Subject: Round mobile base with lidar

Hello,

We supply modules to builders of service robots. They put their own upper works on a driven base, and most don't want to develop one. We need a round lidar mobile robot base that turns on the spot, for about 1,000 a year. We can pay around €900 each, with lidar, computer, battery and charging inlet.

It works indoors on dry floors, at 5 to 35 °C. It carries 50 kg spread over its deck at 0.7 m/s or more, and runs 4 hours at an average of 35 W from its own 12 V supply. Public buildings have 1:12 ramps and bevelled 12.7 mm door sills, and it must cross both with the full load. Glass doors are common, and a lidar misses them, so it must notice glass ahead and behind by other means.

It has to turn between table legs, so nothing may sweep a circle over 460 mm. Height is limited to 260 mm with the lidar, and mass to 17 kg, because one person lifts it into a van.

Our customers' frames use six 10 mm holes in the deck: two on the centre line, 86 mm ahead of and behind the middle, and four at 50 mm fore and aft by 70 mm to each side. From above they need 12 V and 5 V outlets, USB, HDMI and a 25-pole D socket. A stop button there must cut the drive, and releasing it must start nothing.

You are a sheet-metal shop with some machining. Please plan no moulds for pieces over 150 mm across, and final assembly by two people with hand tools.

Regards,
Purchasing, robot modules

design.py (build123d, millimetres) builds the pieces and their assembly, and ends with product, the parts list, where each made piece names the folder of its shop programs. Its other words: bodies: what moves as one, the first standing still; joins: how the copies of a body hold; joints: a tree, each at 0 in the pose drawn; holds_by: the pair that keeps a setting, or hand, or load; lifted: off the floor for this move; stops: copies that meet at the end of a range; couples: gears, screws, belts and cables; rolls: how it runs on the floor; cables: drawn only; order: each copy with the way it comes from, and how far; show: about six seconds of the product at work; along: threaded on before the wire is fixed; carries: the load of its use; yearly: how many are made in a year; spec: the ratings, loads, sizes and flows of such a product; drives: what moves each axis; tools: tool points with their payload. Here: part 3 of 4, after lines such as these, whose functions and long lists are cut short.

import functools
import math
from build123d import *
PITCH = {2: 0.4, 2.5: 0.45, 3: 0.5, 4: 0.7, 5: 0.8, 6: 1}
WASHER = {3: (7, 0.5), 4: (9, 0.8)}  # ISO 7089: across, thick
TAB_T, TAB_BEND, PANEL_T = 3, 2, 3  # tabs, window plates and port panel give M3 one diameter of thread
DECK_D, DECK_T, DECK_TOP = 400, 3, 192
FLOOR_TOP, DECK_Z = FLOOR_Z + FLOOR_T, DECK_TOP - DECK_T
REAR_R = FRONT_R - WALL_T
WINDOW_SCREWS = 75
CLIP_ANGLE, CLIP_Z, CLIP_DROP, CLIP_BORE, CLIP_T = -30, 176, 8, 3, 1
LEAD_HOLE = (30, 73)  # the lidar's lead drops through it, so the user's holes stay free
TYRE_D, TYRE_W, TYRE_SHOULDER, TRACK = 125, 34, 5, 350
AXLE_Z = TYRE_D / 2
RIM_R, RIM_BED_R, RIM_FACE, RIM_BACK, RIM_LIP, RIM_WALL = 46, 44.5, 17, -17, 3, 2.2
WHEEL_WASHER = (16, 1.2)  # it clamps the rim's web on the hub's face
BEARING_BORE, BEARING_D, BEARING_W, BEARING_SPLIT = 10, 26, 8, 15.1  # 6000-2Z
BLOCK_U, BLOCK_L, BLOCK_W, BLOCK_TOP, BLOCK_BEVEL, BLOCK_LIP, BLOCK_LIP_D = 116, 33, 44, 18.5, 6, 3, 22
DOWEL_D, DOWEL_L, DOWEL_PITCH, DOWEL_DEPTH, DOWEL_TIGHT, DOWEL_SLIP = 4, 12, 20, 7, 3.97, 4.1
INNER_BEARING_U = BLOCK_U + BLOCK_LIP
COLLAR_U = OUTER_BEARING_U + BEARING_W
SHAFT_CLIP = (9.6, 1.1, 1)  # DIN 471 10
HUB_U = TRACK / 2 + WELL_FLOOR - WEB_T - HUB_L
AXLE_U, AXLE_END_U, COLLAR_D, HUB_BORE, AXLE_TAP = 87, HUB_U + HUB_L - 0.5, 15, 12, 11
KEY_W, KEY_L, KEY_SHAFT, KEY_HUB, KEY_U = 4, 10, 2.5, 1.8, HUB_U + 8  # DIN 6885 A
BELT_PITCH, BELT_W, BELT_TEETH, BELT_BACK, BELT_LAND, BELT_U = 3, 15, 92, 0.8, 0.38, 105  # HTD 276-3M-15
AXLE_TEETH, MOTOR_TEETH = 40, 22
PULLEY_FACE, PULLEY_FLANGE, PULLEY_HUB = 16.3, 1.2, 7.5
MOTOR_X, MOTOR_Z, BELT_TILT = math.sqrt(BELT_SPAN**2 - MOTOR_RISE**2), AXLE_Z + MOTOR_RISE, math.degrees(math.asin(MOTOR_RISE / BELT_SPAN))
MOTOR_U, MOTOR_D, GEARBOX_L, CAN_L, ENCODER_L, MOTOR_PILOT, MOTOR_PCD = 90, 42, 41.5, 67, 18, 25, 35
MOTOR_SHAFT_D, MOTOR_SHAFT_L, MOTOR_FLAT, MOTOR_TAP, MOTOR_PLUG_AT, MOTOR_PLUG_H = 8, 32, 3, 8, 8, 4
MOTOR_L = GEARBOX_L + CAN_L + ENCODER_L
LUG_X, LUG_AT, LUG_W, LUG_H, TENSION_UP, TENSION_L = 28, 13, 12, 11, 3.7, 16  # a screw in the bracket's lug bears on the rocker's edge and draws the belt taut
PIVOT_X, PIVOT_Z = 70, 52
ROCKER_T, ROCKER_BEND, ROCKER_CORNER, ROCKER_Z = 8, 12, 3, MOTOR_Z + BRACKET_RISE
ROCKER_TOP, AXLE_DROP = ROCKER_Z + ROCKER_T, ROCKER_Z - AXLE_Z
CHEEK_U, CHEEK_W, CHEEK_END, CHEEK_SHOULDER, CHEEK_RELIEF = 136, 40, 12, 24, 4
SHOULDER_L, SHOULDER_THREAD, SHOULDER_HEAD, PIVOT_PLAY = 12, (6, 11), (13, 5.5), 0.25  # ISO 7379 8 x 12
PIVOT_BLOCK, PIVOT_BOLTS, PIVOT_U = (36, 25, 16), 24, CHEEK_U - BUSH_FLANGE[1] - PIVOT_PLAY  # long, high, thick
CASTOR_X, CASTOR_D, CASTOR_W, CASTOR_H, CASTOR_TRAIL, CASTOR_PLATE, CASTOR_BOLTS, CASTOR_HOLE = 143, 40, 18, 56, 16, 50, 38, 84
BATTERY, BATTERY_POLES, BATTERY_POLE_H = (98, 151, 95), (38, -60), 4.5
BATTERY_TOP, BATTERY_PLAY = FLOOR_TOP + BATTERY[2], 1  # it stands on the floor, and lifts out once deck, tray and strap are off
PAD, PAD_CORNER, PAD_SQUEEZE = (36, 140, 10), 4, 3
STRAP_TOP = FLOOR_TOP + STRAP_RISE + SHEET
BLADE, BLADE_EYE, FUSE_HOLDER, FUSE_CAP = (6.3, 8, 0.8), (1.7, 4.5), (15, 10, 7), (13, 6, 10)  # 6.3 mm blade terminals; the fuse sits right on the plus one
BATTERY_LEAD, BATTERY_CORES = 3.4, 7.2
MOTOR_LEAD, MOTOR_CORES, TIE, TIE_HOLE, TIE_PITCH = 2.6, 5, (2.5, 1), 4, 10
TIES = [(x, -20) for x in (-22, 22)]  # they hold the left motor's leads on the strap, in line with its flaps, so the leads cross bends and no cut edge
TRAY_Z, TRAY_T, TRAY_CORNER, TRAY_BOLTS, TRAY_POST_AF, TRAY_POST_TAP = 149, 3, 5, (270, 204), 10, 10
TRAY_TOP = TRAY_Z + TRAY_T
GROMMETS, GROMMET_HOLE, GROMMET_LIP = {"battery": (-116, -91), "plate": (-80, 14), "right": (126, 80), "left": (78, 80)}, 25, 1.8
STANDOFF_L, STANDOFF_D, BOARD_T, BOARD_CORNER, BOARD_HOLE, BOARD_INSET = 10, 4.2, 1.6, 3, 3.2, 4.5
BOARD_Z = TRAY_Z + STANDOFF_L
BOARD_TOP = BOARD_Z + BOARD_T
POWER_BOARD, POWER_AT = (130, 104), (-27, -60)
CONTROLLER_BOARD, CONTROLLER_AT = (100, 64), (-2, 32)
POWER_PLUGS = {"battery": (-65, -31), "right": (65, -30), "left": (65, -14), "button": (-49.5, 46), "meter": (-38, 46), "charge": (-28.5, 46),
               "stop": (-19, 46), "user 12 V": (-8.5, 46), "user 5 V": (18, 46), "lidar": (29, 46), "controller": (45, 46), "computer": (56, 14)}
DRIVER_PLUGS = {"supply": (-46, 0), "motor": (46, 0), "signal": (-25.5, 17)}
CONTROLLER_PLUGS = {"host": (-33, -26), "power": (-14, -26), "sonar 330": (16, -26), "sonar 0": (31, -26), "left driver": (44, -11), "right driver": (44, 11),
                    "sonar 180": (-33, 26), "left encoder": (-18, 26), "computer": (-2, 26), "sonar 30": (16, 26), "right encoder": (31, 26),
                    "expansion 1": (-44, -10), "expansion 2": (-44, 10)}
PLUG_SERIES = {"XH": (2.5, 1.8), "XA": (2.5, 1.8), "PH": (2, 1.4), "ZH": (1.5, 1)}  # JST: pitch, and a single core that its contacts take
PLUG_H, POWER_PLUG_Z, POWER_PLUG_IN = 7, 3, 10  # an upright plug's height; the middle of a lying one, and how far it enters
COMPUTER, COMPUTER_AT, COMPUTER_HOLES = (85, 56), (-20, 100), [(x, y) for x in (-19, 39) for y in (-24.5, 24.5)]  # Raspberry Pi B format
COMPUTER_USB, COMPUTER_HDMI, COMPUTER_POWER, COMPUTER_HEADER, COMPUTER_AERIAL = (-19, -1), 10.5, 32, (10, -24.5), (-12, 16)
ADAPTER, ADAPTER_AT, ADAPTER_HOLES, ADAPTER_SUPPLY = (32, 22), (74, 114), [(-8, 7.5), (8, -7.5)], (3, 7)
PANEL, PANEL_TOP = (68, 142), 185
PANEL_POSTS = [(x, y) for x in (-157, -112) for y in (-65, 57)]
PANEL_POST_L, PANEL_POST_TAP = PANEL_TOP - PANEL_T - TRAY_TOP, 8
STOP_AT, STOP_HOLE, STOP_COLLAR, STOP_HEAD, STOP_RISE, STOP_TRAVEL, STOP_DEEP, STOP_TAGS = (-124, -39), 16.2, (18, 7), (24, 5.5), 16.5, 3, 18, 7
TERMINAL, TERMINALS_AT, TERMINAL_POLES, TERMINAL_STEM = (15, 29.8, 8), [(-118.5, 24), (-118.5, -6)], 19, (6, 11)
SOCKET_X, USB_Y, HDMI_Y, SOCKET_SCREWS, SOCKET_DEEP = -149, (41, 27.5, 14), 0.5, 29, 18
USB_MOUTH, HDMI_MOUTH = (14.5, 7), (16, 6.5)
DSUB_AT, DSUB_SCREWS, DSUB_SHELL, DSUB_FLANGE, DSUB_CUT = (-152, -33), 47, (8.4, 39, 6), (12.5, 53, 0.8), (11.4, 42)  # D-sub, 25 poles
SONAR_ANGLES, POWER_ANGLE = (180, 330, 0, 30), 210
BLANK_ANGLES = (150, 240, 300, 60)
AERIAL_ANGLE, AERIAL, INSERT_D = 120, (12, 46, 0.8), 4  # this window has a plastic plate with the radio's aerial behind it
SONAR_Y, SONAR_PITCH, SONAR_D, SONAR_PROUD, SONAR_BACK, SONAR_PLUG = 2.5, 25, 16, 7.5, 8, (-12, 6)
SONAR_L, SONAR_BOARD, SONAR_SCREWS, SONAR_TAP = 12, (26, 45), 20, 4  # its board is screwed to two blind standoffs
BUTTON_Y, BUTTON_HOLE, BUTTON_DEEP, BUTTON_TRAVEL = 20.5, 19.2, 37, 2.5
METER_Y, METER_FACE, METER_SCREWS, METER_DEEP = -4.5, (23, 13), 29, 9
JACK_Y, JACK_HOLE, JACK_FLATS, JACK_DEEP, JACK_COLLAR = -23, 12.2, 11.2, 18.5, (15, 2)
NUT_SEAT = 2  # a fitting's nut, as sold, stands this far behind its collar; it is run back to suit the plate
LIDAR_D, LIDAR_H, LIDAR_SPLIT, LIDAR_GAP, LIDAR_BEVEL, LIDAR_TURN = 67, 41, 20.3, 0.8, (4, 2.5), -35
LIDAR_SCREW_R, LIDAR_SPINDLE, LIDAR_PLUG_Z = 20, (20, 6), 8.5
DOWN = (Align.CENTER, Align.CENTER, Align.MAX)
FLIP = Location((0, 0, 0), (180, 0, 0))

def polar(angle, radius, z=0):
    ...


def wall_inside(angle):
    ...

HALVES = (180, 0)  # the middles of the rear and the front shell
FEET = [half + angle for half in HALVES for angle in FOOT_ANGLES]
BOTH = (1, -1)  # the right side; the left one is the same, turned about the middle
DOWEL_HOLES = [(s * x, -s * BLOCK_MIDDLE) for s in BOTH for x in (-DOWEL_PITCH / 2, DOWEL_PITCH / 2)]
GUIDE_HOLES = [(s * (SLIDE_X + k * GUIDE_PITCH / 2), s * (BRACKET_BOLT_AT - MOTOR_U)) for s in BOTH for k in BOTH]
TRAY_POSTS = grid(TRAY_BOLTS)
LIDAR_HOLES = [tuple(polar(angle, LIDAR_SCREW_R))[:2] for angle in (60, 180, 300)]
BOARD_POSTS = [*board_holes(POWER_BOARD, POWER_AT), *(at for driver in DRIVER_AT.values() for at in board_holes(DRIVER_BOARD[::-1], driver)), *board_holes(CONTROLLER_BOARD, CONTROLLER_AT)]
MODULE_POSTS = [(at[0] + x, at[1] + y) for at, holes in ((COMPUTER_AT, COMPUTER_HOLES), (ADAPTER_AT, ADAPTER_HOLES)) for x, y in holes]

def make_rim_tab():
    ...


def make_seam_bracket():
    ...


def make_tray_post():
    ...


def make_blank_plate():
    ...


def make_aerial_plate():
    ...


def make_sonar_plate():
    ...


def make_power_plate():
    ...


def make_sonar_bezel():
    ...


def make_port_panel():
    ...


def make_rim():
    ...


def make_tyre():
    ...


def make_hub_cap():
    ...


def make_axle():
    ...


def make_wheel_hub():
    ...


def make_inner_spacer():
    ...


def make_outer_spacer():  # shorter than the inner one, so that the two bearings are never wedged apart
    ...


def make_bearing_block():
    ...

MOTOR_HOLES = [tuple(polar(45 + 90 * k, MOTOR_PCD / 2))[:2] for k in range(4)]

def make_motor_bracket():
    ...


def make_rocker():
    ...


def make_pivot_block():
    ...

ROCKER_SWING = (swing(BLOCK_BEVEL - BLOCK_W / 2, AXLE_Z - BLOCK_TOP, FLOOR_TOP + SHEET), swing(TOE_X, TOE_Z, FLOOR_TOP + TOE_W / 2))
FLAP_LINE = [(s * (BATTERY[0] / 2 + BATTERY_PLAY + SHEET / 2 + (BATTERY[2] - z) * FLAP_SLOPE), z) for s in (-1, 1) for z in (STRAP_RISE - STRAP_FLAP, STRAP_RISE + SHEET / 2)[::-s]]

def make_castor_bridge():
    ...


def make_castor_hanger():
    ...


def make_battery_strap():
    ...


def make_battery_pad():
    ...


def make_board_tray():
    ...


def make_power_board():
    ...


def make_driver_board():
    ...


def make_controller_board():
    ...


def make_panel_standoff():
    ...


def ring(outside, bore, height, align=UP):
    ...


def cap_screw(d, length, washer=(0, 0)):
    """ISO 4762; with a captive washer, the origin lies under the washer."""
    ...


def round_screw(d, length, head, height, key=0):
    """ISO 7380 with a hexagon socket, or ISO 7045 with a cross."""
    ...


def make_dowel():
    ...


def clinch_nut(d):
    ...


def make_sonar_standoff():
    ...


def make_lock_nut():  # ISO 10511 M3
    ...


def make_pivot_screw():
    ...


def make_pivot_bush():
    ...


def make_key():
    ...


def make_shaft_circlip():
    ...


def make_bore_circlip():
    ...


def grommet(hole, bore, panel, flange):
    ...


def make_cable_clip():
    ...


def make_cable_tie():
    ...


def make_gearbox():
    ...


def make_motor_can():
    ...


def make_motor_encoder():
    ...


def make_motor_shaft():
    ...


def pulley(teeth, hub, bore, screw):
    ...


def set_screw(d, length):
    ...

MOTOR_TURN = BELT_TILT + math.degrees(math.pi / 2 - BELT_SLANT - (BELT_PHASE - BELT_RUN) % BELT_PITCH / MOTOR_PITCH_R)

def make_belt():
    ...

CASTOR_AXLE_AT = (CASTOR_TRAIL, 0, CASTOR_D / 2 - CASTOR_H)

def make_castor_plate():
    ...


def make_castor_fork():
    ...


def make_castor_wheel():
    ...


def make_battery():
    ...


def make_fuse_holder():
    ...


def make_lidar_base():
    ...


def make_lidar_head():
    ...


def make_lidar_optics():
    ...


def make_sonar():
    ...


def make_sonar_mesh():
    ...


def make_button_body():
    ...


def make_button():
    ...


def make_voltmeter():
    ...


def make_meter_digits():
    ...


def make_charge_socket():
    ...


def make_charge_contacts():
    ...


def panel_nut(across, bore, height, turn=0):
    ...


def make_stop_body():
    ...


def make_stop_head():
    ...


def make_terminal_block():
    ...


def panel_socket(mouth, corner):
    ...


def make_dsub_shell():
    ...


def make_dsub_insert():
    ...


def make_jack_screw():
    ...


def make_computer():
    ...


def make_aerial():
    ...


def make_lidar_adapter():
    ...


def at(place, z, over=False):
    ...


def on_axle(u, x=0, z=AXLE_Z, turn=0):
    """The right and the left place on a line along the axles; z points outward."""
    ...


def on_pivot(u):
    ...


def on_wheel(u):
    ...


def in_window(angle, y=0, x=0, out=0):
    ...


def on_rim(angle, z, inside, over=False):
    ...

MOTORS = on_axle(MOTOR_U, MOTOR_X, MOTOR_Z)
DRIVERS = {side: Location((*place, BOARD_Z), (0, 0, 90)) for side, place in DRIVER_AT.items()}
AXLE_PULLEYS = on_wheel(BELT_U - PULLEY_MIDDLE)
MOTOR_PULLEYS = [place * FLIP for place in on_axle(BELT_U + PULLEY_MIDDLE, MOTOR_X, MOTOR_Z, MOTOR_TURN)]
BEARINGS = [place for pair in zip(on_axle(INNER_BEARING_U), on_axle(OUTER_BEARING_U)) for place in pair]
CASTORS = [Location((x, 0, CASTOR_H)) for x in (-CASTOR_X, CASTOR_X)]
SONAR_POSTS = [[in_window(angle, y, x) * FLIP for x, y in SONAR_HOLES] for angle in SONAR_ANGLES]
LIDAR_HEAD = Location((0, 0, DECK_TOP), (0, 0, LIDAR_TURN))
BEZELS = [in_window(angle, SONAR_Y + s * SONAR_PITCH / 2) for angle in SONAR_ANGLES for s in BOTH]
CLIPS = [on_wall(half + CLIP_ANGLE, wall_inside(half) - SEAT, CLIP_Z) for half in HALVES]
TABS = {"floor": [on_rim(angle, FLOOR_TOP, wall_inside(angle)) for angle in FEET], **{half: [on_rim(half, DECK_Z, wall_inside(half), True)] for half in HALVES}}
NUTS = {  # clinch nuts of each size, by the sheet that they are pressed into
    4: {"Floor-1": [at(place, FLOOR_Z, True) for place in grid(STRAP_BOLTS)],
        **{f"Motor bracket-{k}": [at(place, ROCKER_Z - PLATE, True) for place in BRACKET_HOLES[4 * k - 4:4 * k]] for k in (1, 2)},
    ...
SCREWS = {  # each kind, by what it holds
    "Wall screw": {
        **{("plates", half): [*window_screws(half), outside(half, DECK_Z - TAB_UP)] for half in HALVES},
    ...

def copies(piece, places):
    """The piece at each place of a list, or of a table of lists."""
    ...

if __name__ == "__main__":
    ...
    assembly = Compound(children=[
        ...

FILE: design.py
        *copies(make_rim_tab(), TABS),  # Rim tab
        *copies(make_seam_bracket(), [on_rim(angle, DECK_Z, REAR_R, True) for angle in (270, 90)]),  # Seam bracket
        *copies(make_blank_plate(), [in_window(angle) for angle in BLANK_ANGLES]),  # Blank plate
        in_window(AERIAL_ANGLE) * make_aerial_plate(),  # Aerial plate-1
        *copies(ring(INSERT_D, 3, PANEL_T, DOWN), [in_window(AERIAL_ANGLE, s * WINDOW_SCREWS / 2) for s in BOTH]),  # Insert
        in_window(AERIAL_ANGLE, out=-PANEL_T) * make_aerial(),  # Aerial-1
        *copies(make_sonar_plate(), [in_window(angle) for angle in SONAR_ANGLES]),  # Sonar plate
        *copies(make_sonar_standoff(), sum(SONAR_POSTS, [])),  # Sonar standoff
        *copies(make_sonar_bezel(), BEZELS),  # Sonar bezel
        *copies(make_sonar(), [in_window(angle) for angle in SONAR_ANGLES]),  # Sonar
        *copies(make_sonar_mesh(), [in_window(angle) for angle in SONAR_ANGLES]),  # Sonar mesh
        in_window(POWER_ANGLE) * make_power_plate(),  # Power plate-1
        in_window(POWER_ANGLE, BUTTON_Y) * make_button_body(),  # Power switch-1
        in_window(POWER_ANGLE, BUTTON_Y) * make_button(),  # Power button-1
        in_window(POWER_ANGLE, BUTTON_Y, out=NUT_SEAT - PANEL_T) * panel_nut(22, 19.08, 3),  # Power switch nut-1
        in_window(POWER_ANGLE, METER_Y) * make_voltmeter(),  # Voltmeter-1
        in_window(POWER_ANGLE, METER_Y) * make_meter_digits(),  # Voltmeter segments-1
        in_window(POWER_ANGLE, JACK_Y) * make_charge_socket(),  # Charge socket-1
        in_window(POWER_ANGLE, JACK_Y) * make_charge_contacts(),  # Charge contacts-1
        in_window(POWER_ANGLE, JACK_Y, out=NUT_SEAT - PANEL_T) * panel_nut(14, 12.04, 4.3, 30),  # Charge socket nut-1
        *copies(make_cable_clip(), CLIPS),  # Cable clip
        *copies(make_lock_nut(), [place * Location((0, 0, -2 * CLIP_T)) * FLIP for place in CLIPS]),  # Lock nut
        Location((0, 0, ROCKER_Z)) * make_rocker(),  # Rocker-1
        *copies(make_pivot_block(), on_pivot(PIVOT_U)),  # Pivot block
        *copies(make_pivot_bush(), [place * FLIP for place in on_pivot(CHEEK_U)]),  # Pivot bush
        *copies(make_bearing_block(), on_axle(BLOCK_U, turn=180)),  # Bearing block
        *copies(make_dowel(), [at(place, ROCKER_TOP - DOWEL_L) for place in DOWEL_HOLES + GUIDE_HOLES]),  # Dowel
        *copies(ring(BEARING_D, BEARING_SPLIT + 0.1, BEARING_W), BEARINGS),  # Bearing outer ring
        *copies(ring(BEARING_SPLIT, BEARING_BORE, BEARING_W), BEARINGS),  # Bearing inner ring
        *copies(make_outer_spacer(), on_axle(INNER_BEARING_U + BEARING_W)),  # Outer spacer
        *copies(make_inner_spacer(), on_axle(INNER_BEARING_U + BEARING_W)),  # Inner spacer
        *copies(make_bore_circlip(), on_axle(COLLAR_U)),  # Bore circlip
        *copies(make_shaft_circlip(), on_axle(INNER_BEARING_U - SHAFT_CLIP[2])),  # Shaft circlip
        *copies(make_axle(), on_wheel(0)),  # Axle
        *copies(make_key(), [place * Location((HUB_BORE / 2 - KEY_SHAFT, 0, 0), (0, 90, 0)) for place in on_wheel(KEY_U)]),  # Key
        *copies(make_wheel_hub(), on_wheel(HUB_U)),  # Wheel hub
        *copies(make_rim(), on_wheel(TRACK / 2)),  # Rim
        *copies(make_tyre(), on_wheel(TRACK / 2)),  # Tyre
        *copies(make_hub_cap(), on_wheel(TRACK / 2 + RIM_FACE)),  # Hub cap
        *copies(pulley(AXLE_TEETH, 28, BEARING_BORE, 5), AXLE_PULLEYS),  # Axle pulley
        *copies(pulley(MOTOR_TEETH, 16, MOTOR_SHAFT_D, 4), MOTOR_PULLEYS),  # Motor pulley
        *copies(make_belt(), on_axle(BELT_U, turn=BELT_TILT)),  # Belt
        *copies(make_motor_bracket(), MOTORS),  # Motor bracket
        *copies(make_gearbox(), MOTORS),  # Gearbox
        *copies(make_motor_can(), MOTORS),  # Motor
        *copies(make_motor_encoder(), MOTORS),  # Encoder
        *copies(make_motor_shaft(), on_axle(MOTOR_U, MOTOR_X, MOTOR_Z, MOTOR_TURN)),  # Motor shaft
        at((-CASTOR_X, 0), FLOOR_TOP) * make_castor_bridge(),  # Castor bridge-1
        at((CASTOR_X, 0), ROCKER_Z, True) * make_castor_hanger(),  # Castor hanger-1
        CASTORS[0] * make_castor_plate(),  # Rear castor plate-1
        CASTORS[0] * make_castor_fork(),  # Rear castor fork-1
        CASTORS[0] * make_castor_wheel(),  # Rear castor wheel-1
        CASTORS[1] * make_castor_plate(),  # Front castor plate-1
        CASTORS[1] * make_castor_fork(),  # Front castor fork-1
        CASTORS[1] * make_castor_wheel(),  # Front castor wheel-1
        Location((0, 0, BATTERY_TOP - PAD_SQUEEZE)) * make_battery_pad(),  # Battery pad-1
        Location((0, 0, FLOOR_TOP)) * make_battery(),  # Battery-1
        Location((-BATTERY_POLES[0], BATTERY_POLES[1], BATTERY_TOP + BATTERY_POLE_H)) * make_fuse_holder(),  # Fuse holder-1
        Location((0, 0, FLOOR_TOP)) * make_battery_strap(),  # Battery strap-1
        *copies(clinch_nut(4), NUTS[4]),  # Clinch nut M4
        *copies(clinch_nut(5), NUTS[5]),  # Clinch nut M5
        Location((0, 0, TRAY_Z)) * make_board_tray(),  # Board tray-1
        *copies(make_tray_post(), [at(place, FLOOR_TOP) for place in TRAY_POSTS]),  # Tray post
        *copies(grommet(GROMMET_HOLE, 19, TRAY_T, 2), [at(place, TRAY_TOP) for place in GROMMETS.values()]),  # Tray grommet
        *copies(make_cable_tie(), [at(place, STRAP_TOP, True) for place in TIES]),  # Cable tie
        *copies(ring(STANDOFF_D, 3, STANDOFF_L), [at(place, TRAY_Z) for place in BOARD_POSTS]),  # Standoff M3
        *copies(ring(STANDOFF_D, 2.5, STANDOFF_L), [at(place, TRAY_Z) for place in MODULE_POSTS]),  # Standoff M2.5
        at(POWER_AT, BOARD_Z) * make_power_board(),  # Power board-1
        *copies(make_driver_board(), list(DRIVERS.values())),  # Driver board

        at(CONTROLLER_AT, BOARD_Z) * make_controller_board(),  # Controller board-1
        at(COMPUTER_AT, BOARD_Z) * make_computer(),  # Computer-1
        at(ADAPTER_AT, BOARD_Z) * make_lidar_adapter(),  # Lidar adapter-1
        *copies(make_panel_standoff(), [at(place, TRAY_TOP) for place in PANEL_POSTS]),  # Panel standoff
        Location((0, 0, PANEL_TOP)) * make_port_panel(),  # Port panel-1
        at(STOP_AT, PANEL_TOP) * make_stop_body(),  # Stop switch-1
        at(STOP_AT, PANEL_TOP) * make_stop_head(),  # Stop button-1
        at(STOP_AT, PANEL_TOP + NUT_SEAT - PANEL_T) * panel_nut(19, 16, 3),  # Stop switch nut-1
        *copies(make_terminal_block(), [at(place, PANEL_TOP) for place in TERMINALS_AT]),  # Terminal block
        *copies(panel_socket(USB_MOUTH, 0.6), [at((SOCKET_X, y), PANEL_TOP) for y in USB_Y]),  # USB socket
        at((SOCKET_X, HDMI_Y), PANEL_TOP) * panel_socket(HDMI_MOUTH, 2.6),  # HDMI socket-1
        at(DSUB_AT, PANEL_TOP) * make_dsub_shell(),  # D socket shell-1
        at(DSUB_AT, PANEL_TOP) * make_dsub_insert(),  # D socket insert-1
        Location((0, 0, DECK_TOP)) * make_lidar_base(),  # Lidar base-1
        LIDAR_HEAD * make_lidar_head(),  # Lidar head-1
        LIDAR_HEAD * make_lidar_optics(),  # Lidar optics-1
        at(LEAD_HOLE, DECK_TOP) * grommet(10, 7, DECK_T, 1.2),  # Deck grommet-1
        *copies(cap_screw(3, 6, WASHER[3]), SCREWS["Wall screw"]),  # Wall screw
        *copies(cap_screw(3, 8, WASHER[3]), SCREWS["Screw M3"]),  # Screw M3
        *copies(cap_screw(4, 14, WASHER[4]), SCREWS["Screw M4"]),  # Screw M4
        *copies(cap_screw(4, 16, WASHER[4]), SCREWS["Hanger screw"]),  # Hanger screw
        *copies(cap_screw(4, 10), SCREWS["Tray screw"]),  # Tray screw
        *copies(cap_screw(5, 16), SCREWS["Block screw"]),  # Block screw
        *copies(make_pivot_screw(), SCREWS["Pivot screw"]),  # Pivot screw
        *copies(cap_screw(3, TENSION_L), SCREWS["Tension screw"]),  # Tension screw
        *copies(round_screw(5, 8, 9.5, 2.75, key=3), SCREWS["Castor screw"]),  # Castor screw
        *copies(cap_screw(4, 12, WHEEL_WASHER), SCREWS["Wheel screw"]),  # Wheel screw
        *copies(round_screw(5, 14, 9.5, 2.75, key=3), SCREWS["Post screw"]),  # Post screw
        *copies(round_screw(4, 10, 7.6, 2.2, key=2.5), SCREWS["Button screw M4"]),  # Button screw M4
        *copies(set_screw(5, 8), SCREWS["Axle set screw"]),  # Axle set screw
        *copies(set_screw(4, 5), SCREWS["Motor set screw"]),  # Motor set screw
        *copies(round_screw(3, 8, 5.6, 2.4), SCREWS["Pan screw M3"]),  # Pan screw M3
        *copies(round_screw(3, 5, 5.6, 2.4), SCREWS["Sonar screw"]),  # Sonar screw
        *copies(round_screw(3, 8, 5.6, 2.4), SCREWS["Panel screw"]),  # Panel screw
        *copies(round_screw(2.5, 6, 5, 2.1), SCREWS["Pan screw M2.5"]),  # Pan screw M2.5
        *copies(round_screw(2, 8, 4, 1.6), SCREWS["Meter screw"]),  # Meter screw
        *copies(make_jack_screw(), SCREWS["Jack screw"]),  # Jack screw
    ])


# ---------------------------------------------------------------- product
def made(folder, material, finish):
    return {"folder": folder, "material": material, "finish": finish}


def bought(name, material, finish, grams, *threads, **more):
    return {"bought": name, "material": material, "finish": finish, "grams": grams, **({"threads": list(threads)} if threads else {}), **more}


def thread(d, start, end, male=False, pitch=None, place=(0, 0)):
    return {"male": male, "d": d, "pitch": pitch or PITCH[d], "from": [*place, start], "to": [*place, end]}


def side_thread(d, bore, hub):
    return {"male": False, "d": d, "pitch": PITCH[d], "from": [bore / 2, 0, PULLEY_HUB / 2], "to": [hub / 2, 0, PULLEY_HUB / 2]}


def sems(d, length, grams):
    return bought(f"socket cap screw M{d} x {length} with captive washer and locking patch", "stainless steel 304", "stainless steel", grams, thread(d, 0, WASHER[d][1] - length, male=True))


def names(piece, first, last):
    return [f"{piece}-{k}" for k in range(first, last + 1)]


def way(place, s=1):
    return [round(s * v, 5) for v in Plane(place).z_dir]


def put(what, direction=(0, 0, 1), travel=60):
    return {"put": [what] if isinstance(what, str) else what, "from": list(direction), "travel": travel}


def numbered(piece, table):
    """Name, lot and place of each copy in a table."""
    return [(f"{piece}-{k}", *entry) for k, entry in enumerate(((lot, place) for lot, places in table.items() for place in places), 1)]


def set_in(piece, table, lots, travel):
    """Steps for these lots of a fastener: one for each direction."""
    steps = {}
    for name, lot, place in numbered(piece, table):
        if lot in lots:
            steps.setdefault(tuple(way(place)), []).append(name)
    return [put(fasteners, direction, travel) for direction, fasteners in steps.items()]


def screw_in(piece, *lots, travel=20):
    return set_in(piece, SCREWS[piece], lots, travel)


def clinched(sheet):
    """A sheet piece, and its nuts pressed in."""
    return [put(sheet), *(step for d, table in NUTS.items() for step in set_in(f"Clinch nut M{d}", table, [sheet], 3))]


def group(name, *steps):
    return {"group": name, "steps": list(steps)}


BELOW = (0, 0, -1)
DOWELS = names("Dowel", 1, len(DOWEL_HOLES + GUIDE_HOLES))
SIDES = ((1, "right", (0, -1, 0), (0, 1, 0)), (2, "left", (0, 1, 0), (0, -1, 0)))  # number, name, outward, inward


def drive_steps(k, side, outward, inward):
    inner, outer = ([f"Bearing {ring_name} ring-{n}" for ring_name in ("outer", "inner")] for n in (2 * k - 1, 2 * k))
    return [
        group(f"{side} axle", put(f"Axle-{k}"), put(outer, inward, 65), put(f"Inner spacer-{k}", inward, 55), put(f"Outer spacer-{k}", inward, 55), put(inner, inward, 45), put(f"Shaft circlip-{k}", inward, 40)),
        group(f"{side} axle unit", put(f"Bearing block-{k}"), put(f"@{side} axle", outward, 70), put(f"Bore circlip-{k}", outward, 40), put(f"Axle pulley-{k}", inward, 35), *screw_in("Axle set screw", k)),
        put(f"@{side} axle unit", BELOW),
        group(f"{side} motor unit", *clinched(f"Motor bracket-{k}"), put([f"{part}-{k}" for part in ("Gearbox", "Motor", "Encoder", "Motor shaft")], inward, 75),
              *screw_in("Button screw M4", k), put(f"Motor pulley-{k}", outward, 35), *screw_in("Motor set screw", k)),
        put(f"@{side} motor unit", BELOW),
        {"put": [f"Belt-{k}"], "in_place": "wound"},  # an endless belt, slipped over both pulleys while the motor stands at the near end of its slots
        *screw_in("Tension screw", k),
    ]


def rocker_steps():
    """The rocker is built on the bench, lying on its back, and goes into the drum with its belts taut."""
    return [put("Rocker-1"), put(DOWELS, travel=15), *(put(f"Pivot bush-{k}", inward, 10) for k, _, _, inward in SIDES),
            *(step for side in SIDES for step in drive_steps(*side)), group("hanger", *clinched("Castor hanger-1")), put("@hanger", BELOW),
            *screw_in("Block screw", "blocks"), *screw_in("Screw M4", "rocker"), *screw_in("Hanger screw", "rocker"),
            put(names("Pivot block", 1, 2), BELOW, 30), *screw_in("Pivot screw", "pivots", travel=25)]  # the right block would stand in the belt's way


def castor_steps(k, end):
    """The castor goes up through the floor, and is changed the same way."""
    return [put([f"{end} castor {part}-1" for part in ("plate", "fork", "wheel")], BELOW, 70), *screw_in("Castor screw", k, travel=45)]


def wheel_steps(k, side, outward, _):
    keyway = list(Plane(on_wheel(0)[k - 1]).x_dir)
    return [put(f"Key-{k}", keyway, 10), put(f"Wheel hub-{k}", outward, 30),
            group(f"{side} wheel unit", put(f"Rim-{k}"), put(f"Tyre-{k}", outward, 40)), put(f"@{side} wheel unit", outward, 50)]


def shell_steps(half, name):
    """A shell with its plates and fittings, built on the bench."""
    k, before, steps = HALVES.index(half) + 1, [], []
    mine = lambda angles: [(n, angle) for n, angle in enumerate(angles, 1) if wall_inside(angle) == wall_inside(half)]
    for n, angle in mine(SONAR_ANGLES):
        place = in_window(angle)
        before.append(group(f"sonar {n}", put(f"Sonar plate-{n}"), put(names("Sonar standoff", 2 * n - 1, 2 * n), way(place), 10), put(names("Sonar bezel", 2 * n - 1, 2 * n), way(place), 15),
                            put([f"Sonar-{n}", f"Sonar mesh-{n}"], way(place, -1), 25), *screw_in("Sonar screw", n)))
        steps.append(put(f"@sonar {n}", way(place, -1), 25))
    steps += [put(f"Blank plate-{n}", way(in_window(angle), -1), 20) for n, angle in mine(BLANK_ANGLES)]
    if mine([AERIAL_ANGLE]):
        into = way(in_window(AERIAL_ANGLE), -1)
        before.append(group("aerial plate", put("Aerial plate-1"), put([*names("Insert", 1, 2), "Aerial-1"], into, 10)))
        steps.append(put("@aerial plate", into, 20))
    if mine([POWER_ANGLE]):
        out, into = (way(in_window(POWER_ANGLE), s) for s in BOTH)
        before.append(group("power plate", put("Power plate-1"), put(["Power switch-1", "Power button-1"], out, 45), put("Power switch nut-1", into, 45), put(["Charge socket-1", "Charge contacts-1"], out, 25),
                            put("Charge socket nut-1", into, 25), put(["Voltmeter-1", "Voltmeter segments-1"], into, 45), *screw_in("Meter screw", "meter")))
        steps.append(put("@power plate", into, 25))
    steps += [put(f"Rim tab-{len(FEET) + k}", polar(half, -1), 20), put(f"Cable clip-{k}", way(CLIPS[k - 1], -1), 20),
              *screw_in("Wall screw", ("plates", half)), *screw_in("Screw M3", ("clip", half)), put(f"Lock nut-{k}", way(CLIPS[k - 1], -1), 10)]
    return [*before, group(name, put(f"{name.capitalize()}-1"), *steps)]


ORDER = [
    *clinched("Floor-1"), group("bridge", *clinched("Castor bridge-1")), put("@bridge"), *screw_in("Screw M4", "bridge"),
    group("rocker", *rocker_steps()), put("@rocker"), *screw_in("Block screw", "pivots"),
    *castor_steps(1, "Rear"), *castor_steps(2, "Front"),
    put(names("Rim tab", 1, len(FEET)), travel=20), *screw_in("Screw M3", "floor"),
    *(put(f"{side.capitalize()} liner-1", outward, 60) for _, side, outward, _ in SIDES), *screw_in("Screw M3", "liners"),
    *(step for side in SIDES for step in wheel_steps(*side)), *screw_in("Wheel screw", "wheels"),
    *(put(f"Hub cap-{k}", outward, 25) for k, _, outward, _ in SIDES),
    put(names("Post", 1, 4) + names("Tray post", 1, 4), travel=120), *screw_in("Post screw", "floor"), *screw_in("Tray screw", "floor"),
    group("battery", put("Battery-1"), put("Fuse holder-1", (0, -1, 0), 15)), put("@battery", travel=160),  # the fuse goes into the power board last, before the deck
    group("strap", put("Battery strap-1"), put("Battery pad-1", BELOW, 110)), put("@strap", travel=160), *screw_in("Screw M4", "strap"), {"put": names("Cable tie", 1, len(TIES)), "in_place": "tied"},
    group("tray", put("Board tray-1"), put(names("Standoff M3", 1, len(BOARD_POSTS)) + names("Standoff M2.5", 1, len(MODULE_POSTS)), BELOW, 15),
          put(names("Tray grommet", 1, len(GROMMETS)), travel=15), put(names("Panel standoff", 1, 4), travel=20), *screw_in("Panel screw", "under")),
    put("@tray"), *screw_in("Tray screw", "tray"),
    put(["Power board-1", "Driver board-1", "Driver board-2", "Controller board-1", "Computer-1", "Lidar adapter-1"], travel=40), *screw_in("Pan screw M3", "boards"), *screw_in("Pan screw M2.5", "modules"),
    group("port panel", put("Port panel-1"), put([*names("USB socket", 1, 3), "HDMI socket-1"], BELOW, 15), *screw_in("Panel screw", "sockets"),
          put(["D socket shell-1", "D socket insert-1"], travel=20), *screw_in("Jack screw", "socket"), *(put(block, travel=20) for block in names("Terminal block", 1, 2)), *screw_in("Screw M3", "terminals"),
          put(["Stop switch-1", "Stop button-1"], travel=35), put("Stop switch nut-1", BELOW, 30)),
    put("@port panel", travel=40), *screw_in("Panel screw", "panel"),
    *shell_steps(180, "rear shell"), put("@rear shell", (-1, 0, 0), 220), *screw_in("Wall screw", ("frame", 180)),
    *shell_steps(0, "front shell"), put("@front shell", travel=180), *screw_in("Wall screw", ("frame", 0)),
    put("Seam bracket-1", (0, 1, 0), 20), put("Seam bracket-2", (0, -1, 0), 20), *screw_in("Wall screw", "seams"),
    group("deck", put("Deck-1"), put("Deck grommet-1", travel=15), put(["Lidar base-1", "Lidar head-1", "Lidar optics-1"], travel=20), *screw_in("Screw M3", "lidar")),
    put("@deck", travel=40), *screw_in("Post screw", "deck"), *screw_in("Screw M3", "deck"),
]


def lead(d, colour, *corners, rocking=0):
    """A cable through these corners, each rounded to a little over three diameters; so many of the first are rocking with the rocker."""
    points = [Vector(corner) for corner in corners]
    runs = [(b - a).normalized() for a, b in zip(points, points[1:])]
    through = [(points[0], runs[0])]
    for corner, before, after in zip(points[1:], runs, runs[1:]):
        short = 3.2 * d * math.tan(math.radians(before.get_angle(after)) / 2)
        through += [(corner - before * short, before), (corner + after * short, after)]
    through.append((points[-1], runs[-1]))
    return {"d": d, "finish": f"{colour} plastic",
            "through": [["rocker" if k < 2 * rocking - 1 else "frame", [round(v, 2) for v in point], [round(v, 4) for v in run]] for k, (point, run) in enumerate(through)]}


def socket_of(board_at, plugs, name):
    return board_at[0] + plugs[name][0], board_at[1] + plugs[name][1]


def rise(board_at, plugs, name, lane, shift=0):
    """Two corners: an upright plug on a board, and the point above it in the cable's lane."""
    x, y = socket_of(board_at, plugs, name)
    return [(x + shift, y, BOARD_TOP + PLUG_H), (x + shift, y, lane)]


def behind(angle, y, depth):
    return in_window(angle, y, out=-depth).position


def driver_plug(side, name):
    return tuple((DRIVERS[side] * Location(DRIVER_PLUGS[name])).position)[:2]


power, control = functools.partial(rise, POWER_AT, POWER_PLUGS), functools.partial(rise, CONTROLLER_AT, CONTROLLER_PLUGS)
POLES = ((1, "red"), (-1, "black"))
FLAT, LOW, MIDDLE, HIGH = (BOARD_TOP + up for up in (POWER_PLUG_Z, 17.5, 21, 24.5))  # lanes over the boards


def drive_cables():
    """Battery, drivers, motors and encoders. The motors' leads leave the rocker in open bows, which take up its swing; none passes a belt or an axle."""
    tail, tied, runs = MOTOR_L + MOTOR_PLUG_H - MOTOR_U, STRAP_TOP + MOTOR_LEAD / 2, []
    for s, colour in POLES:
        (x, y), (up, _), core = socket_of(POWER_AT, POWER_PLUGS, "battery"), GROMMETS["battery"], s * MOTOR_CORES / 2
        pole, y, z = -s * BATTERY_POLES[0], y + s * BATTERY_CORES / 2, BATTERY_TOP + BATTERY_POLE_H
        runs.append(lead(BATTERY_LEAD, colour, (pole, BATTERY_POLES[1] - BLADE[1], z), (pole, y, z), (up, y, z), (up, y, FLAT), (x + POWER_PLUG_IN, y, FLAT)))
        for side, m in (("right", 1), ("left", -1)):
            (x1, y1), (x2, y2), (_, y3) = socket_of(POWER_AT, POWER_PLUGS, side), driver_plug(side, "supply"), driver_plug(side, "motor")
            runs.append(lead(MOTOR_LEAD, colour, (x1 - POWER_PLUG_IN, y1 - core, FLAT), (x2 + core, y1 - core, FLAT), (x2 + core, y2 + POWER_PLUG_IN, FLAT)))
            x, y, z, lane = m * MOTOR_X + 2 * s, GROMMETS[side][1] - core, MOTOR_Z - MOTOR_PLUG_AT, TIES[0][1] - core
            bow = [(x, y, z), (x2 + core, y, z)] if side == "right" else [(x, -tail - 30, z), (x, -tail - 30, ROCKER_TOP + 6), (x + 8, lane, tied - 18), (FLAP_LINE[0][0], lane, tied), (x2 + core, lane, tied), (x2 + core, y, tied - 4)]
            runs.append(lead(MOTOR_LEAD, colour, (x, m * tail, z), *bow, (x2 + core, y, FLAT), (x2 + core, y3 - POWER_PLUG_IN, FLAT), rocking=2 if side == "right" else 4))
    z, (x, y) = MOTOR_Z + MOTOR_PLUG_AT, GROMMETS["right"]
    runs.append(lead(2.5, "grey", (MOTOR_X, tail, z), (MOTOR_X, y + 6, z), (x + 2, y + 6, z), (x + 2, y + 6, LOW), *control("right encoder", LOW)[::-1], rocking=2))
    x, y = GROMMETS["plate"]
    runs.append(lead(2.5, "grey", (-MOTOR_X, -tail, z), (-MOTOR_X, -tail - 16, z), (-MOTOR_X - 10, -tail - 16, ROCKER_TOP + 10), (x, y - 7, ROCKER_TOP + 18), (x, y - 7, MIDDLE), *control("left encoder", MIDDLE)[::-1], rocking=3))
    for side, lane in (("right", HIGH), ("left", MIDDLE)):
        runs.append(lead(3, "grey", (*driver_plug(side, "signal"), BOARD_TOP + PLUG_H), (*driver_plug(side, "signal"), lane), *control(f"{side} driver", lane)[::-1]))
    return runs


def wall_cables():
    """Power plate, sonars and aerial."""
    (x, y), runs = GROMMETS["plate"], []
    button = [(-4.75, BUTTON_Y), *((0, BUTTON_Y + k * 4.75) for k in (-1, 0, 1))]
    for plug, series, depth, dx, tags in (("button", "XA", BUTTON_DEEP, -4.5, button), ("meter", "ZH", METER_DEEP, 0, [(0, METER_Y - 2), (0, METER_Y + 2)]),
                                          ("charge", "XH", JACK_DEEP, 4.5, [(0, JACK_Y - 4), (0, JACK_Y)])):
        pitch, core = PLUG_SERIES[series]
        for k, ((aside, height), colour) in enumerate(zip(tags, ("black", "red", "orange", "brown"))):
            pin, lane = pitch * (k - (len(tags) - 1) / 2), TRAY_Z - 16 - dx
            start, inward = (in_window(POWER_ANGLE, height, aside, -back).position for back in (depth, BUTTON_DEEP + 16))
            runs.append(lead(core, colour, start, inward, (inward.X, y + pin, lane), (x + dx, y + pin, lane), (x + dx, y + pin, LOW), *power(plug, LOW, pin)[::-1]))
    for angle in SONAR_ANGLES:
        back, clip = SONAR_BACK + BOARD_T + SONAR_PLUG[1], {180: CLIPS[0], 330: CLIPS[1]}.get(angle)
        start, inward = behind(angle, SONAR_PLUG[0], back), behind(angle, SONAR_PLUG[0], back + (18 if clip else 9))
        if clip:
            held = lambda along, out=0, up=0: (clip * Location((along, up - CLIP_DROP, out - CLIP_BORE / 2 - CLIP_T))).position
            s = 1 if angle == 180 else -1
            corners = [held(s * 24, -10, start.Z - CLIP_Z + CLIP_DROP), held(s * 24, -10), held(s * 10), held(-s * 12), held(-s * 14, -24, MIDDLE - CLIP_Z + CLIP_DROP)]
        else:
            corners = [(inward.X, inward.Y, MIDDLE)]
        runs.append(lead(2.5, "black", start, inward, *corners, *control(f"sonar {angle}", MIDDLE)[::-1]))
    x, y = COMPUTER_AT[0] + COMPUTER_AERIAL[0], COMPUTER_AT[1] + COMPUTER_AERIAL[1]
    start, inward = (behind(AERIAL_ANGLE, 0, PANEL_T + AERIAL[2] + back) for back in (1.5, 20))
    runs.append(lead(1.2, "grey", start, inward, (inward.X, inward.Y, HIGH), (x, y, HIGH), (x, y, BOARD_TOP + 2.5)))
    return runs


def deck_cables():
    """Port panel, computer and lidar."""
    west, north, z, runs = COMPUTER_AT[0] - COMPUTER[0] / 2, COMPUTER_AT[1] + COMPUTER[1] / 2, PANEL_TOP - PANEL_T - SOCKET_DEEP + 4, []
    x = SOCKET_X + USB_MOUTH[0] / 2 + 2.5
    for y, port, lane in zip(USB_Y, COMPUTER_USB[::-1], (west - 43, west - 39)):
        end = (COMPUTER_AT[1] + port, BOARD_TOP + 4)
        runs.append(lead(3, "black", (x, y, z), (lane, y, z), (lane, *end), (west, *end)))
    runs.append(lead(3, "black", (x, USB_Y[2], z), (west - 40, USB_Y[2], z), (west - 26, 0, z), (west - 8, 0, z), (west + 8, 0, LOW), *control("host", LOW)[::-1]))
    x, y, lane, under = COMPUTER_AT[0] + COMPUTER_HDMI, north + 45, west - 40, TRAY_TOP + 6
    runs.append(lead(3, "black", (SOCKET_X + HDMI_MOUTH[0] / 2 + 2.5, HDMI_Y, z), (lane - 22, HDMI_Y, z), (lane, HDMI_Y, under), (lane, north + 5, under), (west, y, FLAT), (x, y, FLAT), (x, north, FLAT)))
    for s, colour in POLES:
        for (x, y), plug, series, lane in zip(TERMINALS_AT, ("user 12 V", "user 5 V"), ("XA", "PH"), (MIDDLE, HIGH)):  # to the outer two of three pins
            (pitch, core), y, z = PLUG_SERIES[series], y + s * TERMINAL_POLES / 2, PANEL_TOP - TERMINAL_STEM[1] + 2
            runs.append(lead(core, colour, (x + TERMINAL_STEM[0] / 2, y, z), (x + 20, y, z), (x + 32, y - 4, lane), *power(plug, lane, s * pitch)[::-1]))
        x, y, z = STOP_AT[0], STOP_AT[1] + s * STOP_TAGS / 2, PANEL_TOP - STOP_DEEP - 4
        runs.append(lead(1.8, "yellow", (x + 1.4, y, z), (x + 18, y, z), (x + 28, y, MIDDLE), *power("stop", MIDDLE, s * 1.25)[::-1]))
    for k, (y, z, lane) in enumerate(((DSUB_AT[1] + 10, TRAY_TOP + 9, 32), (DSUB_AT[1] - 10, TRAY_TOP + 2, 44)), 1):  # two round leads of six cores to the D socket
        runs.append(lead(3, "grey", (DSUB_AT[0], y, PANEL_TOP - 10), (DSUB_AT[0], y, z), (DSUB_AT[0], lane, z), (west - 18, lane, z), (west - 4, lane, LOW), *control(f"expansion {k}", LOW)[::-1]))
    x, y = COMPUTER_AT[0] + COMPUTER_HEADER[0], COMPUTER_AT[1] + COMPUTER_HEADER[1]
    runs.append(lead(3, "red", *power("computer", HIGH), (x + 22, y, HIGH), (x + 22, y, BOARD_TOP + 8.5)))
    runs.append(lead(2.2, "grey", *control("computer", LOW), (x + 13, y, LOW), (x + 13, y, BOARD_TOP + 8.5)))
    runs.append(lead(3, "grey", *power("controller", MIDDLE), *control("power", MIDDLE)[::-1]))
    z, (ax, ay), hole = DECK_TOP + LIDAR_PLUG_Z, ADAPTER_AT, Vector(LEAD_HOLE)
    x, y = ax + ADAPTER_SUPPLY[0], ay + ADAPTER_SUPPLY[1]
    runs.append(lead(2.6, "red", *power("lidar", LOW), (x, y, LOW), (x, y, BOARD_TOP + PLUG_H)))
    for s in BOTH:  # the lidar's supply pair and its three signal cores stay with the deck; their loop lets it rise 140 before they are unplugged at the adapter
        aside = hole.normalized().rotate(Axis.Z, 90) * 1.2 * s
        plug, (x, y, _), lane, turn = hole.normalized() * (LIDAR_D / 2 - 3) + aside, hole + aside, ay - 1.5 * s, ax + 32 + 1.2 * s
        runs.append(lead(2, "black", (plug.X, plug.Y, z), (x, y, z), (x, y, HIGH - 2), (x + 15, ay + 40 + 1.2 * s, HIGH - 2), (turn, ay + 40 + 1.2 * s, FLAT), (turn, lane, FLAT), (ax + ADAPTER[0] / 2, lane, FLAT)))
    x, y, z = ax - ADAPTER[0] / 2, COMPUTER_AT[1] + COMPUTER_USB[1], BOARD_TOP + 12
    runs.append(lead(3, "black", (x, ay, BOARD_TOP + 1.6), (x - 28, ay, BOARD_TOP + 1.6), (x - 28, ay, MIDDLE), (west - 40, y + 22, MIDDLE), (west - 40, y, z), (west, y, z)))
    return runs


BLACK, STEEL = "#26262b paint", "zinc steel"
GEAR_MOTOR = "planetary gear motor 42 mm, 18:1, 12 V, 5.5 A, 200 rpm, 1.5 N m, with 10 pulse quadrature encoder"
CASTOR = "swivel castor, top plate 50 x 50, 40 x 18 polyurethane, 40 kg"
LIDAR = "360 degree triangulation lidar with brushless direct drive motor, 16 m, 5 V 0.55 A"
SONAR = "ultrasonic distance sensor module, two 16 mm transducers, I2C, 5 V 15 mA"
BUTTON = "panel push button 19 mm, latching, flush, 5 A, lit 12 V"
STOP = "emergency stop button 16 mm, 24 mm head, twist release, 1 NC, 3 A"
METER = "three-digit voltmeter module, two-wire, 4 to 30 V, 10 mA"
JACK = "DC barrel socket, panel 5.5 x 2.5, M12, 24 V 5 A"
DSUB = "D-sub socket, 25 poles, with crimp contacts"
WHEEL_TORQUE = round(1.5 * AXLE_TEETH / MOTOR_TEETH * 0.96, 1)
WHEEL_SPEED = 200 * 6 * MOTOR_TEETH / AXLE_TEETH
ON_ROCKER = [
    "Rocker-1", "Castor hanger-1", "Front castor plate-1", *DOWELS, *names("Bearing outer ring", 1, 4), *names("Button screw M4", 1, 8),
    *(f"{piece}-{k}" for piece in ("Pivot bush", "Bearing block", "Outer spacer", "Bore circlip", "Belt", "Motor bracket", "Tension screw", "Gearbox", "Motor", "Encoder") for k in (1, 2)),
    *(name for piece, lot in (("Screw M4", "rocker"), ("Hanger screw", "rocker"), ("Block screw", "blocks"), ("Castor screw", 2)) for name, its, _ in numbered(piece, SCREWS[piece]) if its == lot),
    *(nut for d, table in NUTS.items() for nut, sheet, _ in numbered(f"Clinch nut M{d}", table) if sheet.startswith(("Motor bracket", "Castor hanger"))),
]

product = {
    "name": "Round lidar mobile robot base",
    "yearly": 1000,
    "pieces": {
        "Floor": made("floor", "aluminium 5052-H32", BLACK),
        "Deck": made("deck", "aluminium 5052-H32", "#1c1c20 paint"),
        "Rear shell": made("rear_shell", "steel DC01", BLACK),
        "Front shell": made("front_shell", "steel DC01", BLACK),
        "Right liner": made("right_liner", "steel DC01", "black paint"),
        "Left liner": made("left_liner", "steel DC01", "black paint"),
        "Post": made("post", "aluminium 6063-T6", "anodised aluminium"),
        "Tray post": made("tray_post", "aluminium 6061-T6", "aluminium"),
        "Rim tab": made("rim_tab", "steel DC01", STEEL),
        "Seam bracket": made("seam_bracket", "steel DC01", STEEL),
        "Blank plate": made("blank_plate", "aluminium 5052-H32", "#1c1c20 paint"),
        "Aerial plate": made("aerial_plate", "ABS", "#1c1c20 plastic"),
        "Sonar plate": made("sonar_plate", "aluminium 5052-H32", "#1c1c20 paint"),
        "Power plate": made("power_plate", "aluminium 5052-H32", "#1c1c20 paint"),
        "Port panel": made("port_panel", "aluminium 5052-H32", "black paint"),
        "Sonar bezel": made("sonar_bezel", "rubber EPDM", "black rubber"),
        "Rocker": made("rocker", "aluminium 5052-H32", "aluminium"),
        "Pivot block": made("pivot_block", "aluminium 6061-T6", "aluminium"),
        "Bearing block": made("bearing_block", "aluminium 6061-T6", "anodised aluminium"),
        "Outer spacer": made("outer_spacer", "free-cutting steel 11SMnPb30", "blackened steel"),
        "Inner spacer": made("inner_spacer", "free-cutting steel 11SMnPb30", "blackened steel"),
        "Axle": made("axle", "steel C45", "blackened steel"),
        "Wheel hub": made("wheel_hub", "free-cutting steel 11SMnPb30", "blackened steel"),
        "Rim": made("rim", "PA6-GF30", "#d2d3d6 paint"),
        "Tyre": made("tyre", "rubber NR", "black rubber"),
        "Hub cap": made("hub_cap", "PC", "#e86a0c plastic"),
        "Motor bracket": made("motor_bracket", "steel DC01", STEEL),
        "Castor bridge": made("castor_bridge", "mild steel S235", STEEL),
        "Castor hanger": made("castor_hanger", "aluminium 5052-H32", "aluminium"),
        "Battery strap": made("battery_strap", "steel DC01", "black paint"),
        "Battery pad": made("battery_pad", "foam", "black foam"),
        "Board tray": made("board_tray", "aluminium 5052-H32", "aluminium"),
        "Power board": made("power_board", "FR4", "green"),
        "Driver board": made("driver_board", "FR4", "green"),
        "Controller board": made("controller_board", "FR4", "green"),
        "Gearbox": bought(GEAR_MOTOR, "steel", "steel", 290, *(thread(4, 0, -MOTOR_TAP, place=place) for place in MOTOR_HOLES)),
        "Motor": bought(GEAR_MOTOR, "steel", "grey zinc steel", 340),
        "Encoder": bought(GEAR_MOTOR, "PA6", "black plastic", 20),
        "Motor shaft": bought(GEAR_MOTOR, "steel C45", "steel", 15),
        "Axle pulley": bought("timing pulley HTD 3M, 40 teeth, 15 mm belt, bore 10", "aluminium 6061", "aluminium", 58, side_thread(5, BEARING_BORE, 28)),
        "Motor pulley": bought("timing pulley HTD 3M, 22 teeth, 15 mm belt, bore 8", "aluminium 6061", "aluminium", 16, side_thread(4, MOTOR_SHAFT_D, 16)),
        "Belt": bought("timing belt HTD 3M, 15 wide, endless, 276 long, 92 teeth", "rubber", "black rubber", 9, flexible=True),
        "Bearing outer ring": {"bought": "BEARING 6000"},
        "Bearing inner ring": {"bought": "BEARING 6000"},
        "Bore circlip": bought("bore circlip DIN 472 26 x 1.2, groove 27.2 x 1.3", "spring steel", "blackened spring steel", 1.6, flexible=True),
        "Shaft circlip": bought("shaft circlip DIN 471 10 x 1, groove 9.6 x 1.1", "spring steel", "blackened spring steel", 0.4, flexible=True),
        "Key": bought("parallel key DIN6885 A 4 x 4 x 10, steel C45", "steel C45", "bright steel", 1.1),
        "Pivot bush": bought("flanged plain bush 8 x 10 x 5.5, flange 15, plastic", "filled pa6 with solid lubricant", "dark grey plastic", 0.37),
        **{f"{end} castor {part}": bought(CASTOR, *entry) for end in ("Rear", "Front") for part, *entry in (("plate", "steel", STEEL, 62), ("fork", "steel", STEEL, 60), ("wheel", "polyurethane", "grey", 24))},
        "Battery": bought("lithium iron phosphate battery 12.8 V 15 Ah, 30 A, with protection circuit and 6.3 mm tabs, 151 x 98 x 95", "ABS", "dark grey plastic", 2200),
        "Fuse holder": bought("battery terminal holder with 30 A mini blade fuse, for a 6.3 mm tab", "PA6", "black plastic", 5),
        "Lidar base": bought(LIDAR, "ABS", "#3c3c3c plastic", 124, *(thread(3, 0, 6, place=place) for place in LIDAR_HOLES)),
        "Lidar head": bought(LIDAR, "ABS", "#3c3c3c plastic", 84),
        "Lidar optics": bought(LIDAR, "glass", "#050505 plastic", 6),
        "Sonar": bought(SONAR, "aluminium", "aluminium", 11),
        "Sonar mesh": bought(SONAR, "PA6", "black plastic", 0.2),
        "Power switch": bought(BUTTON, "stainless steel 304", "stainless steel", 21.6, thread(19, 0, -16, male=True, pitch=1)),
        "Power button": bought(BUTTON, "stainless steel 304", "stainless steel", 3.6),
        "Power switch nut": bought(BUTTON, "nickel brass", "nickel", 4.2, thread(19, -NUT_SEAT, -NUT_SEAT - 3, pitch=1)),
        "Stop switch": bought(STOP, "PA6", "black plastic", 9, thread(16, 0, -9, male=True, pitch=1)),
        "Stop button": bought(STOP, "PA6", "#d8202a plastic", 4),
        "Stop switch nut": bought(STOP, "PA6", "grey plastic", 1.5, thread(16, -NUT_SEAT, -NUT_SEAT - 3, pitch=1)),
        "Voltmeter": bought(METER, "PC", "black plastic", 5, *(thread(2, -PANEL_T, -METER_DEEP, place=(s * METER_SCREWS / 2, 0)) for s in BOTH)),
        "Voltmeter segments": bought(METER, "PC", "light grey plastic", 0.1),
        "Charge socket": bought(JACK, "PA6-GF30", "black plastic", 2, thread(12, 0, -14, male=True, pitch=1)),
        "Charge contacts": bought(JACK, "nickel brass", "nickel", 0.55),
        "Charge socket nut": bought(JACK, "nickel brass", "nickel", 2.1, thread(12, -NUT_SEAT, -NUT_SEAT - 4.3, pitch=1)),
        "Terminal block": bought("feed-through terminal block, 2 poles, 10 A", "PA6", "#6fc25a plastic", 9),
        "USB socket": bought("USB A panel socket with lead", "PVC", "black plastic", 14, *(thread(3, -PANEL_T, -PANEL_T - 7, place=(s * SOCKET_SCREWS / 2, 0)) for s in BOTH)),
        "HDMI socket": bought("HDMI panel socket with lead", "PVC", "black plastic", 16, *(thread(3, -PANEL_T, -PANEL_T - 7, place=(s * SOCKET_SCREWS / 2, 0)) for s in BOTH)),
        "D socket shell": bought(DSUB, "steel", "nickel", 5),
        "D socket insert": bought(DSUB, "PBT-GF30", "#2b62b0 plastic", 8),
        "Jack screw": bought("D-sub jack screw, M3 x 5", "brass", "nickel", 0.8, thread(3, 0, -5, male=True)),
        "Computer": bought("single-board computer with Wi-Fi, Bluetooth and U.FL aerial socket, 85 x 56, 5 V 1.5 A", "FR4", "green", 48),
        "Aerial": bought("self-adhesive 2.4 and 5 GHz aerial, 46 x 12, with U.FL lead", "FR4", "black plastic", 2),
        "Lidar adapter": bought("USB serial adapter module for the lidar, with 5 V supply socket", "FR4", "blue", 5),
        "Tray grommet": bought("rubber grommet for a 25 mm hole, 25 x 19, 3 mm panel", "rubber", "black rubber", 3, flexible=True),
        "Deck grommet": bought("slit rubber grommet for a 10 mm hole, 10 x 7, 3 mm panel", "rubber", "black rubber", 0.5, flexible=True),
        "Cable clip": bought("nylon P-clip 3 mm, 8 wide, M3", "PA6", "black plastic", 0.3),
        "Cable tie": bought("nylon cable tie, 2.5 wide", "PA6", "black plastic", 0.2, flexible=True),
        "Sonar standoff": bought("self-clinching standoff, blind, M3, 8 long", "steel", "#1c1c20 paint", 0.7, thread(3, SONAR_BACK, SONAR_BACK - SONAR_TAP)),
        "Panel standoff": bought("hexagon standoff M3 x 30, female-female, 5.5 across flats, brass", "brass", "brass", 5.9, thread(3, 0, PANEL_POST_TAP), thread(3, PANEL_POST_L, PANEL_POST_L - PANEL_POST_TAP)),
        "Wall screw": sems(3, 6, 0.9),
        "Screw M3": sems(3, 8, 1),
        "Screw M4": sems(4, 14, 2.7),
        "Hanger screw": sems(4, 16, 2.8),
        # The standard screws and set screws below go in with medium thread locker
        "Tray screw": {"bought": "ISO4762 M4x10"},
        "Block screw": {"bought": "ISO4762 M5x16"},
        "Pivot screw": bought("shoulder screw 8 x 12, M6, ISO 7379, 12.9", "alloy steel 12.9", "blackened steel", 11.9, thread(SHOULDER_THREAD[0], 0, -SHOULDER_THREAD[1], male=True)),
        "Tension screw": {"bought": f"ISO4762 M3x{TENSION_L}"},
        "Castor screw": {"bought": "ISO7380 M5x8"},
        "Wheel screw": bought("socket cap screw M4 x 12 with captive 16 mm washer and locking patch", "alloy steel", "blackened steel", 3.7, thread(4, 0, WHEEL_WASHER[1] - 12, male=True)),
        "Post screw": {"bought": "ISO7380 M5x14", "finish": "stainless steel"},
        "Button screw M4": {"bought": "ISO7380 M4x10"},
        "Axle set screw": {"bought": "ISO4026 M5x8"},
        "Motor set screw": {"bought": "ISO4026 M4x5"},
        "Pan screw M3": {"bought": "ISO7045 M3x8", "finish": "blackened steel"},
        "Sonar screw": {"bought": "ISO7045 M3x5"},
        "Panel screw": {"bought": "ISO7045 M3x8", "finish": "blackened steel"},
        "Pan screw M2.5": {"bought": "ISO7045 M2.5x6"},
        "Meter screw": {"bought": "ISO7045 M2x8", "finish": "blackened steel"},
        "Lock nut": {"bought": "ISO10511 M3"},
        "Insert": {"bought": "INSERT M3x3"},
        "Dowel": {"bought": "ISO2338 4x12"},
        **{f"Clinch nut M{d}": {"bought": f"CLINCH M{d}"} for d in NUTS},
        "Standoff M3": {"bought": "STANDOFF M3x10"},
        "Standoff M2.5": {"bought": "STANDOFF M2.5x10"},
    },
    "bodies": {
        "frame": ["Floor-1"],
        "rocker": ON_ROCKER,
        **{f"{side} wheel": [*(f"{piece}-{k}" for piece in ("Axle", "Key", "Wheel hub", "Rim", "Tyre", "Hub cap", "Wheel screw", "Inner spacer", "Shaft circlip", "Axle pulley", "Axle set screw")),
                             *names("Bearing inner ring", 2 * k - 1, 2 * k)] for k, side, *_ in SIDES},
        **{f"{side} motor shaft": [f"{piece}-{k}" for piece in ("Motor shaft", "Motor pulley", "Motor set screw")] for k, side, *_ in SIDES},
        **{f"{end} castor {part}": [f"{end.capitalize()} castor {part}-1"] for end in ("rear", "front") for part in ("fork", "wheel")},
        "lidar head": ["Lidar head-1", "Lidar optics-1"],
        "stop button": ["Stop button-1"],
        "power button": ["Power button-1"],
    },

    "joins": [
        # Nuts and standoffs are clinched in, before any paint: the sheet flows into a groove of their shank
        *([nut, sheet, "press"] for d, table in NUTS.items() for nut, sheet, _ in numbered(f"Clinch nut M{d}", table)),
        *([copy, "Board tray-1", "press"] for copy in names("Standoff M3", 1, len(BOARD_POSTS)) + names("Standoff M2.5", 1, len(MODULE_POSTS))),
        *([f"{piece}-{n}", f"Sonar plate-{(n + 1) // 2}", how] for n in range(1, len(BEZELS) + 1) for piece, how in (("Sonar standoff", "press"), ("Sonar bezel", "snap"))),
        *([copy, "Rocker-1", "press"] for copy in DOWELS + names("Pivot bush", 1, 2)),
        *([insert, "Aerial plate-1", "press"] for insert in names("Insert", 1, 2)),
        ["Aerial-1", "Aerial plate-1", "glue"],  # self-adhesive
        *([f"Bearing inner ring-{n}", f"Axle-{(n + 1) // 2}", "press"] for n in range(1, 5)),
        *([f"Hub cap-{k}", f"Rim-{k}", "snap"] for k in (1, 2)),
        *([f"Tyre-{k}", f"Rim-{k}", "snap"] for k in (1, 2)),  # stretched over the rim's lip into its bed, where it grips
        ["Battery pad-1", "Battery strap-1", "glue"],  # self-adhesive
        ["Fuse holder-1", "Battery-1", "snap"],
        *([tie, "Battery strap-1", "tie"] for tie in names("Cable tie", 1, len(TIES))),
    ],
    "joints": [
        {"name": "rocker", "type": "hinge", "on": "frame", "moves": "rocker", "at": [PIVOT_X, 0, PIVOT_Z], "axis": [0, 1, 0], "range": list(ROCKER_SWING),
         "lifted": True},  # on a level floor its wheels hold it; it swings only over ramps and sills or off the floor
        *({"name": f"{side} wheel", "type": "hinge", "on": "rocker", "moves": f"{side} wheel", "at": [0, out[1] * TRACK / 2, AXLE_Z], "axis": [0, 1, 0]} for _, side, out, _ in SIDES),
        *({"name": f"{side} motor", "type": "hinge", "on": "rocker", "moves": f"{side} motor shaft", "at": list(MOTORS[k - 1].position), "axis": [0, 1, 0]} for k, side, *_ in SIDES),
        *(joint for end, carrier, castor in zip(("rear", "front"), ("frame", "rocker"), CASTORS) for joint in (
            {"name": f"{end} swivel", "type": "hinge", "on": carrier, "moves": f"{end} castor fork", "at": list(castor.position), "axis": [0, 0, 1]},
            {"name": f"{end} castor", "type": "hinge", "on": f"{end} castor fork", "moves": f"{end} castor wheel", "at": list(castor.position + CASTOR_AXLE_AT), "axis": [0, 1, 0]})),
        {"name": "lidar", "type": "hinge", "on": "frame", "moves": "lidar head", "at": [0, 0, DECK_TOP + LIDAR_SPLIT], "axis": [0, 0, 1]},
        {"name": "stop", "type": "slide", "on": "frame", "moves": "stop button", "at": [*STOP_AT, PANEL_TOP + STOP_RISE], "axis": [0, 0, -1], "range": [0, STOP_TRAVEL], "holds_by": ["Stop switch-1", "Stop button-1"]},
        {"name": "power", "type": "slide", "on": "frame", "moves": "power button", "at": list(behind(POWER_ANGLE, BUTTON_Y, 0)), "axis": way(in_window(POWER_ANGLE), -1), "range": [0, BUTTON_TRAVEL],
         "holds_by": ["Power switch-1", "Power button-1"]},
    ],
    "stops": [{"joint": "rocker", "at": angle, "between": pair} for angle, pair in zip(ROCKER_SWING, (["Bearing block-1", "Right liner-1"], ["Castor hanger-1", "Floor-1"]))],
    "couples": [{"follows": f"{side} motor", "drive": f"{side} wheel", "between": [f"Motor pulley-{k}", f"Axle pulley-{k}"], "belt": f"Belt-{k}"} for k, side, *_ in SIDES],
    "drives": [
        *({"joint": f"{side} wheel", "by": [f"Gearbox-{k}", f"Motor shaft-{k}"], "rated": WHEEL_TORQUE, "peak": 4.4, "speed": WHEEL_SPEED, "brake": False} for k, side, *_ in SIDES),
        {"joint": "lidar", "by": ["Lidar base-1", "Lidar head-1"], "rated": 0.01, "peak": 0.02, "speed": 12 * 360},
    ],
    "rolls": {"along": [1, 0, 0], "wheels": [["right wheel", "Tyre-1"], ["left wheel", "Tyre-2"], ["rear castor", "Rear castor wheel-1"], ["front castor", "Front castor wheel-1"]]},
    "tools": [{"on": "Deck-1", "at": [0, 0, DECK_TOP], "payload_kg": 50}],
    "carries": [{"on": ["Deck-1"], "newtons": 490}],
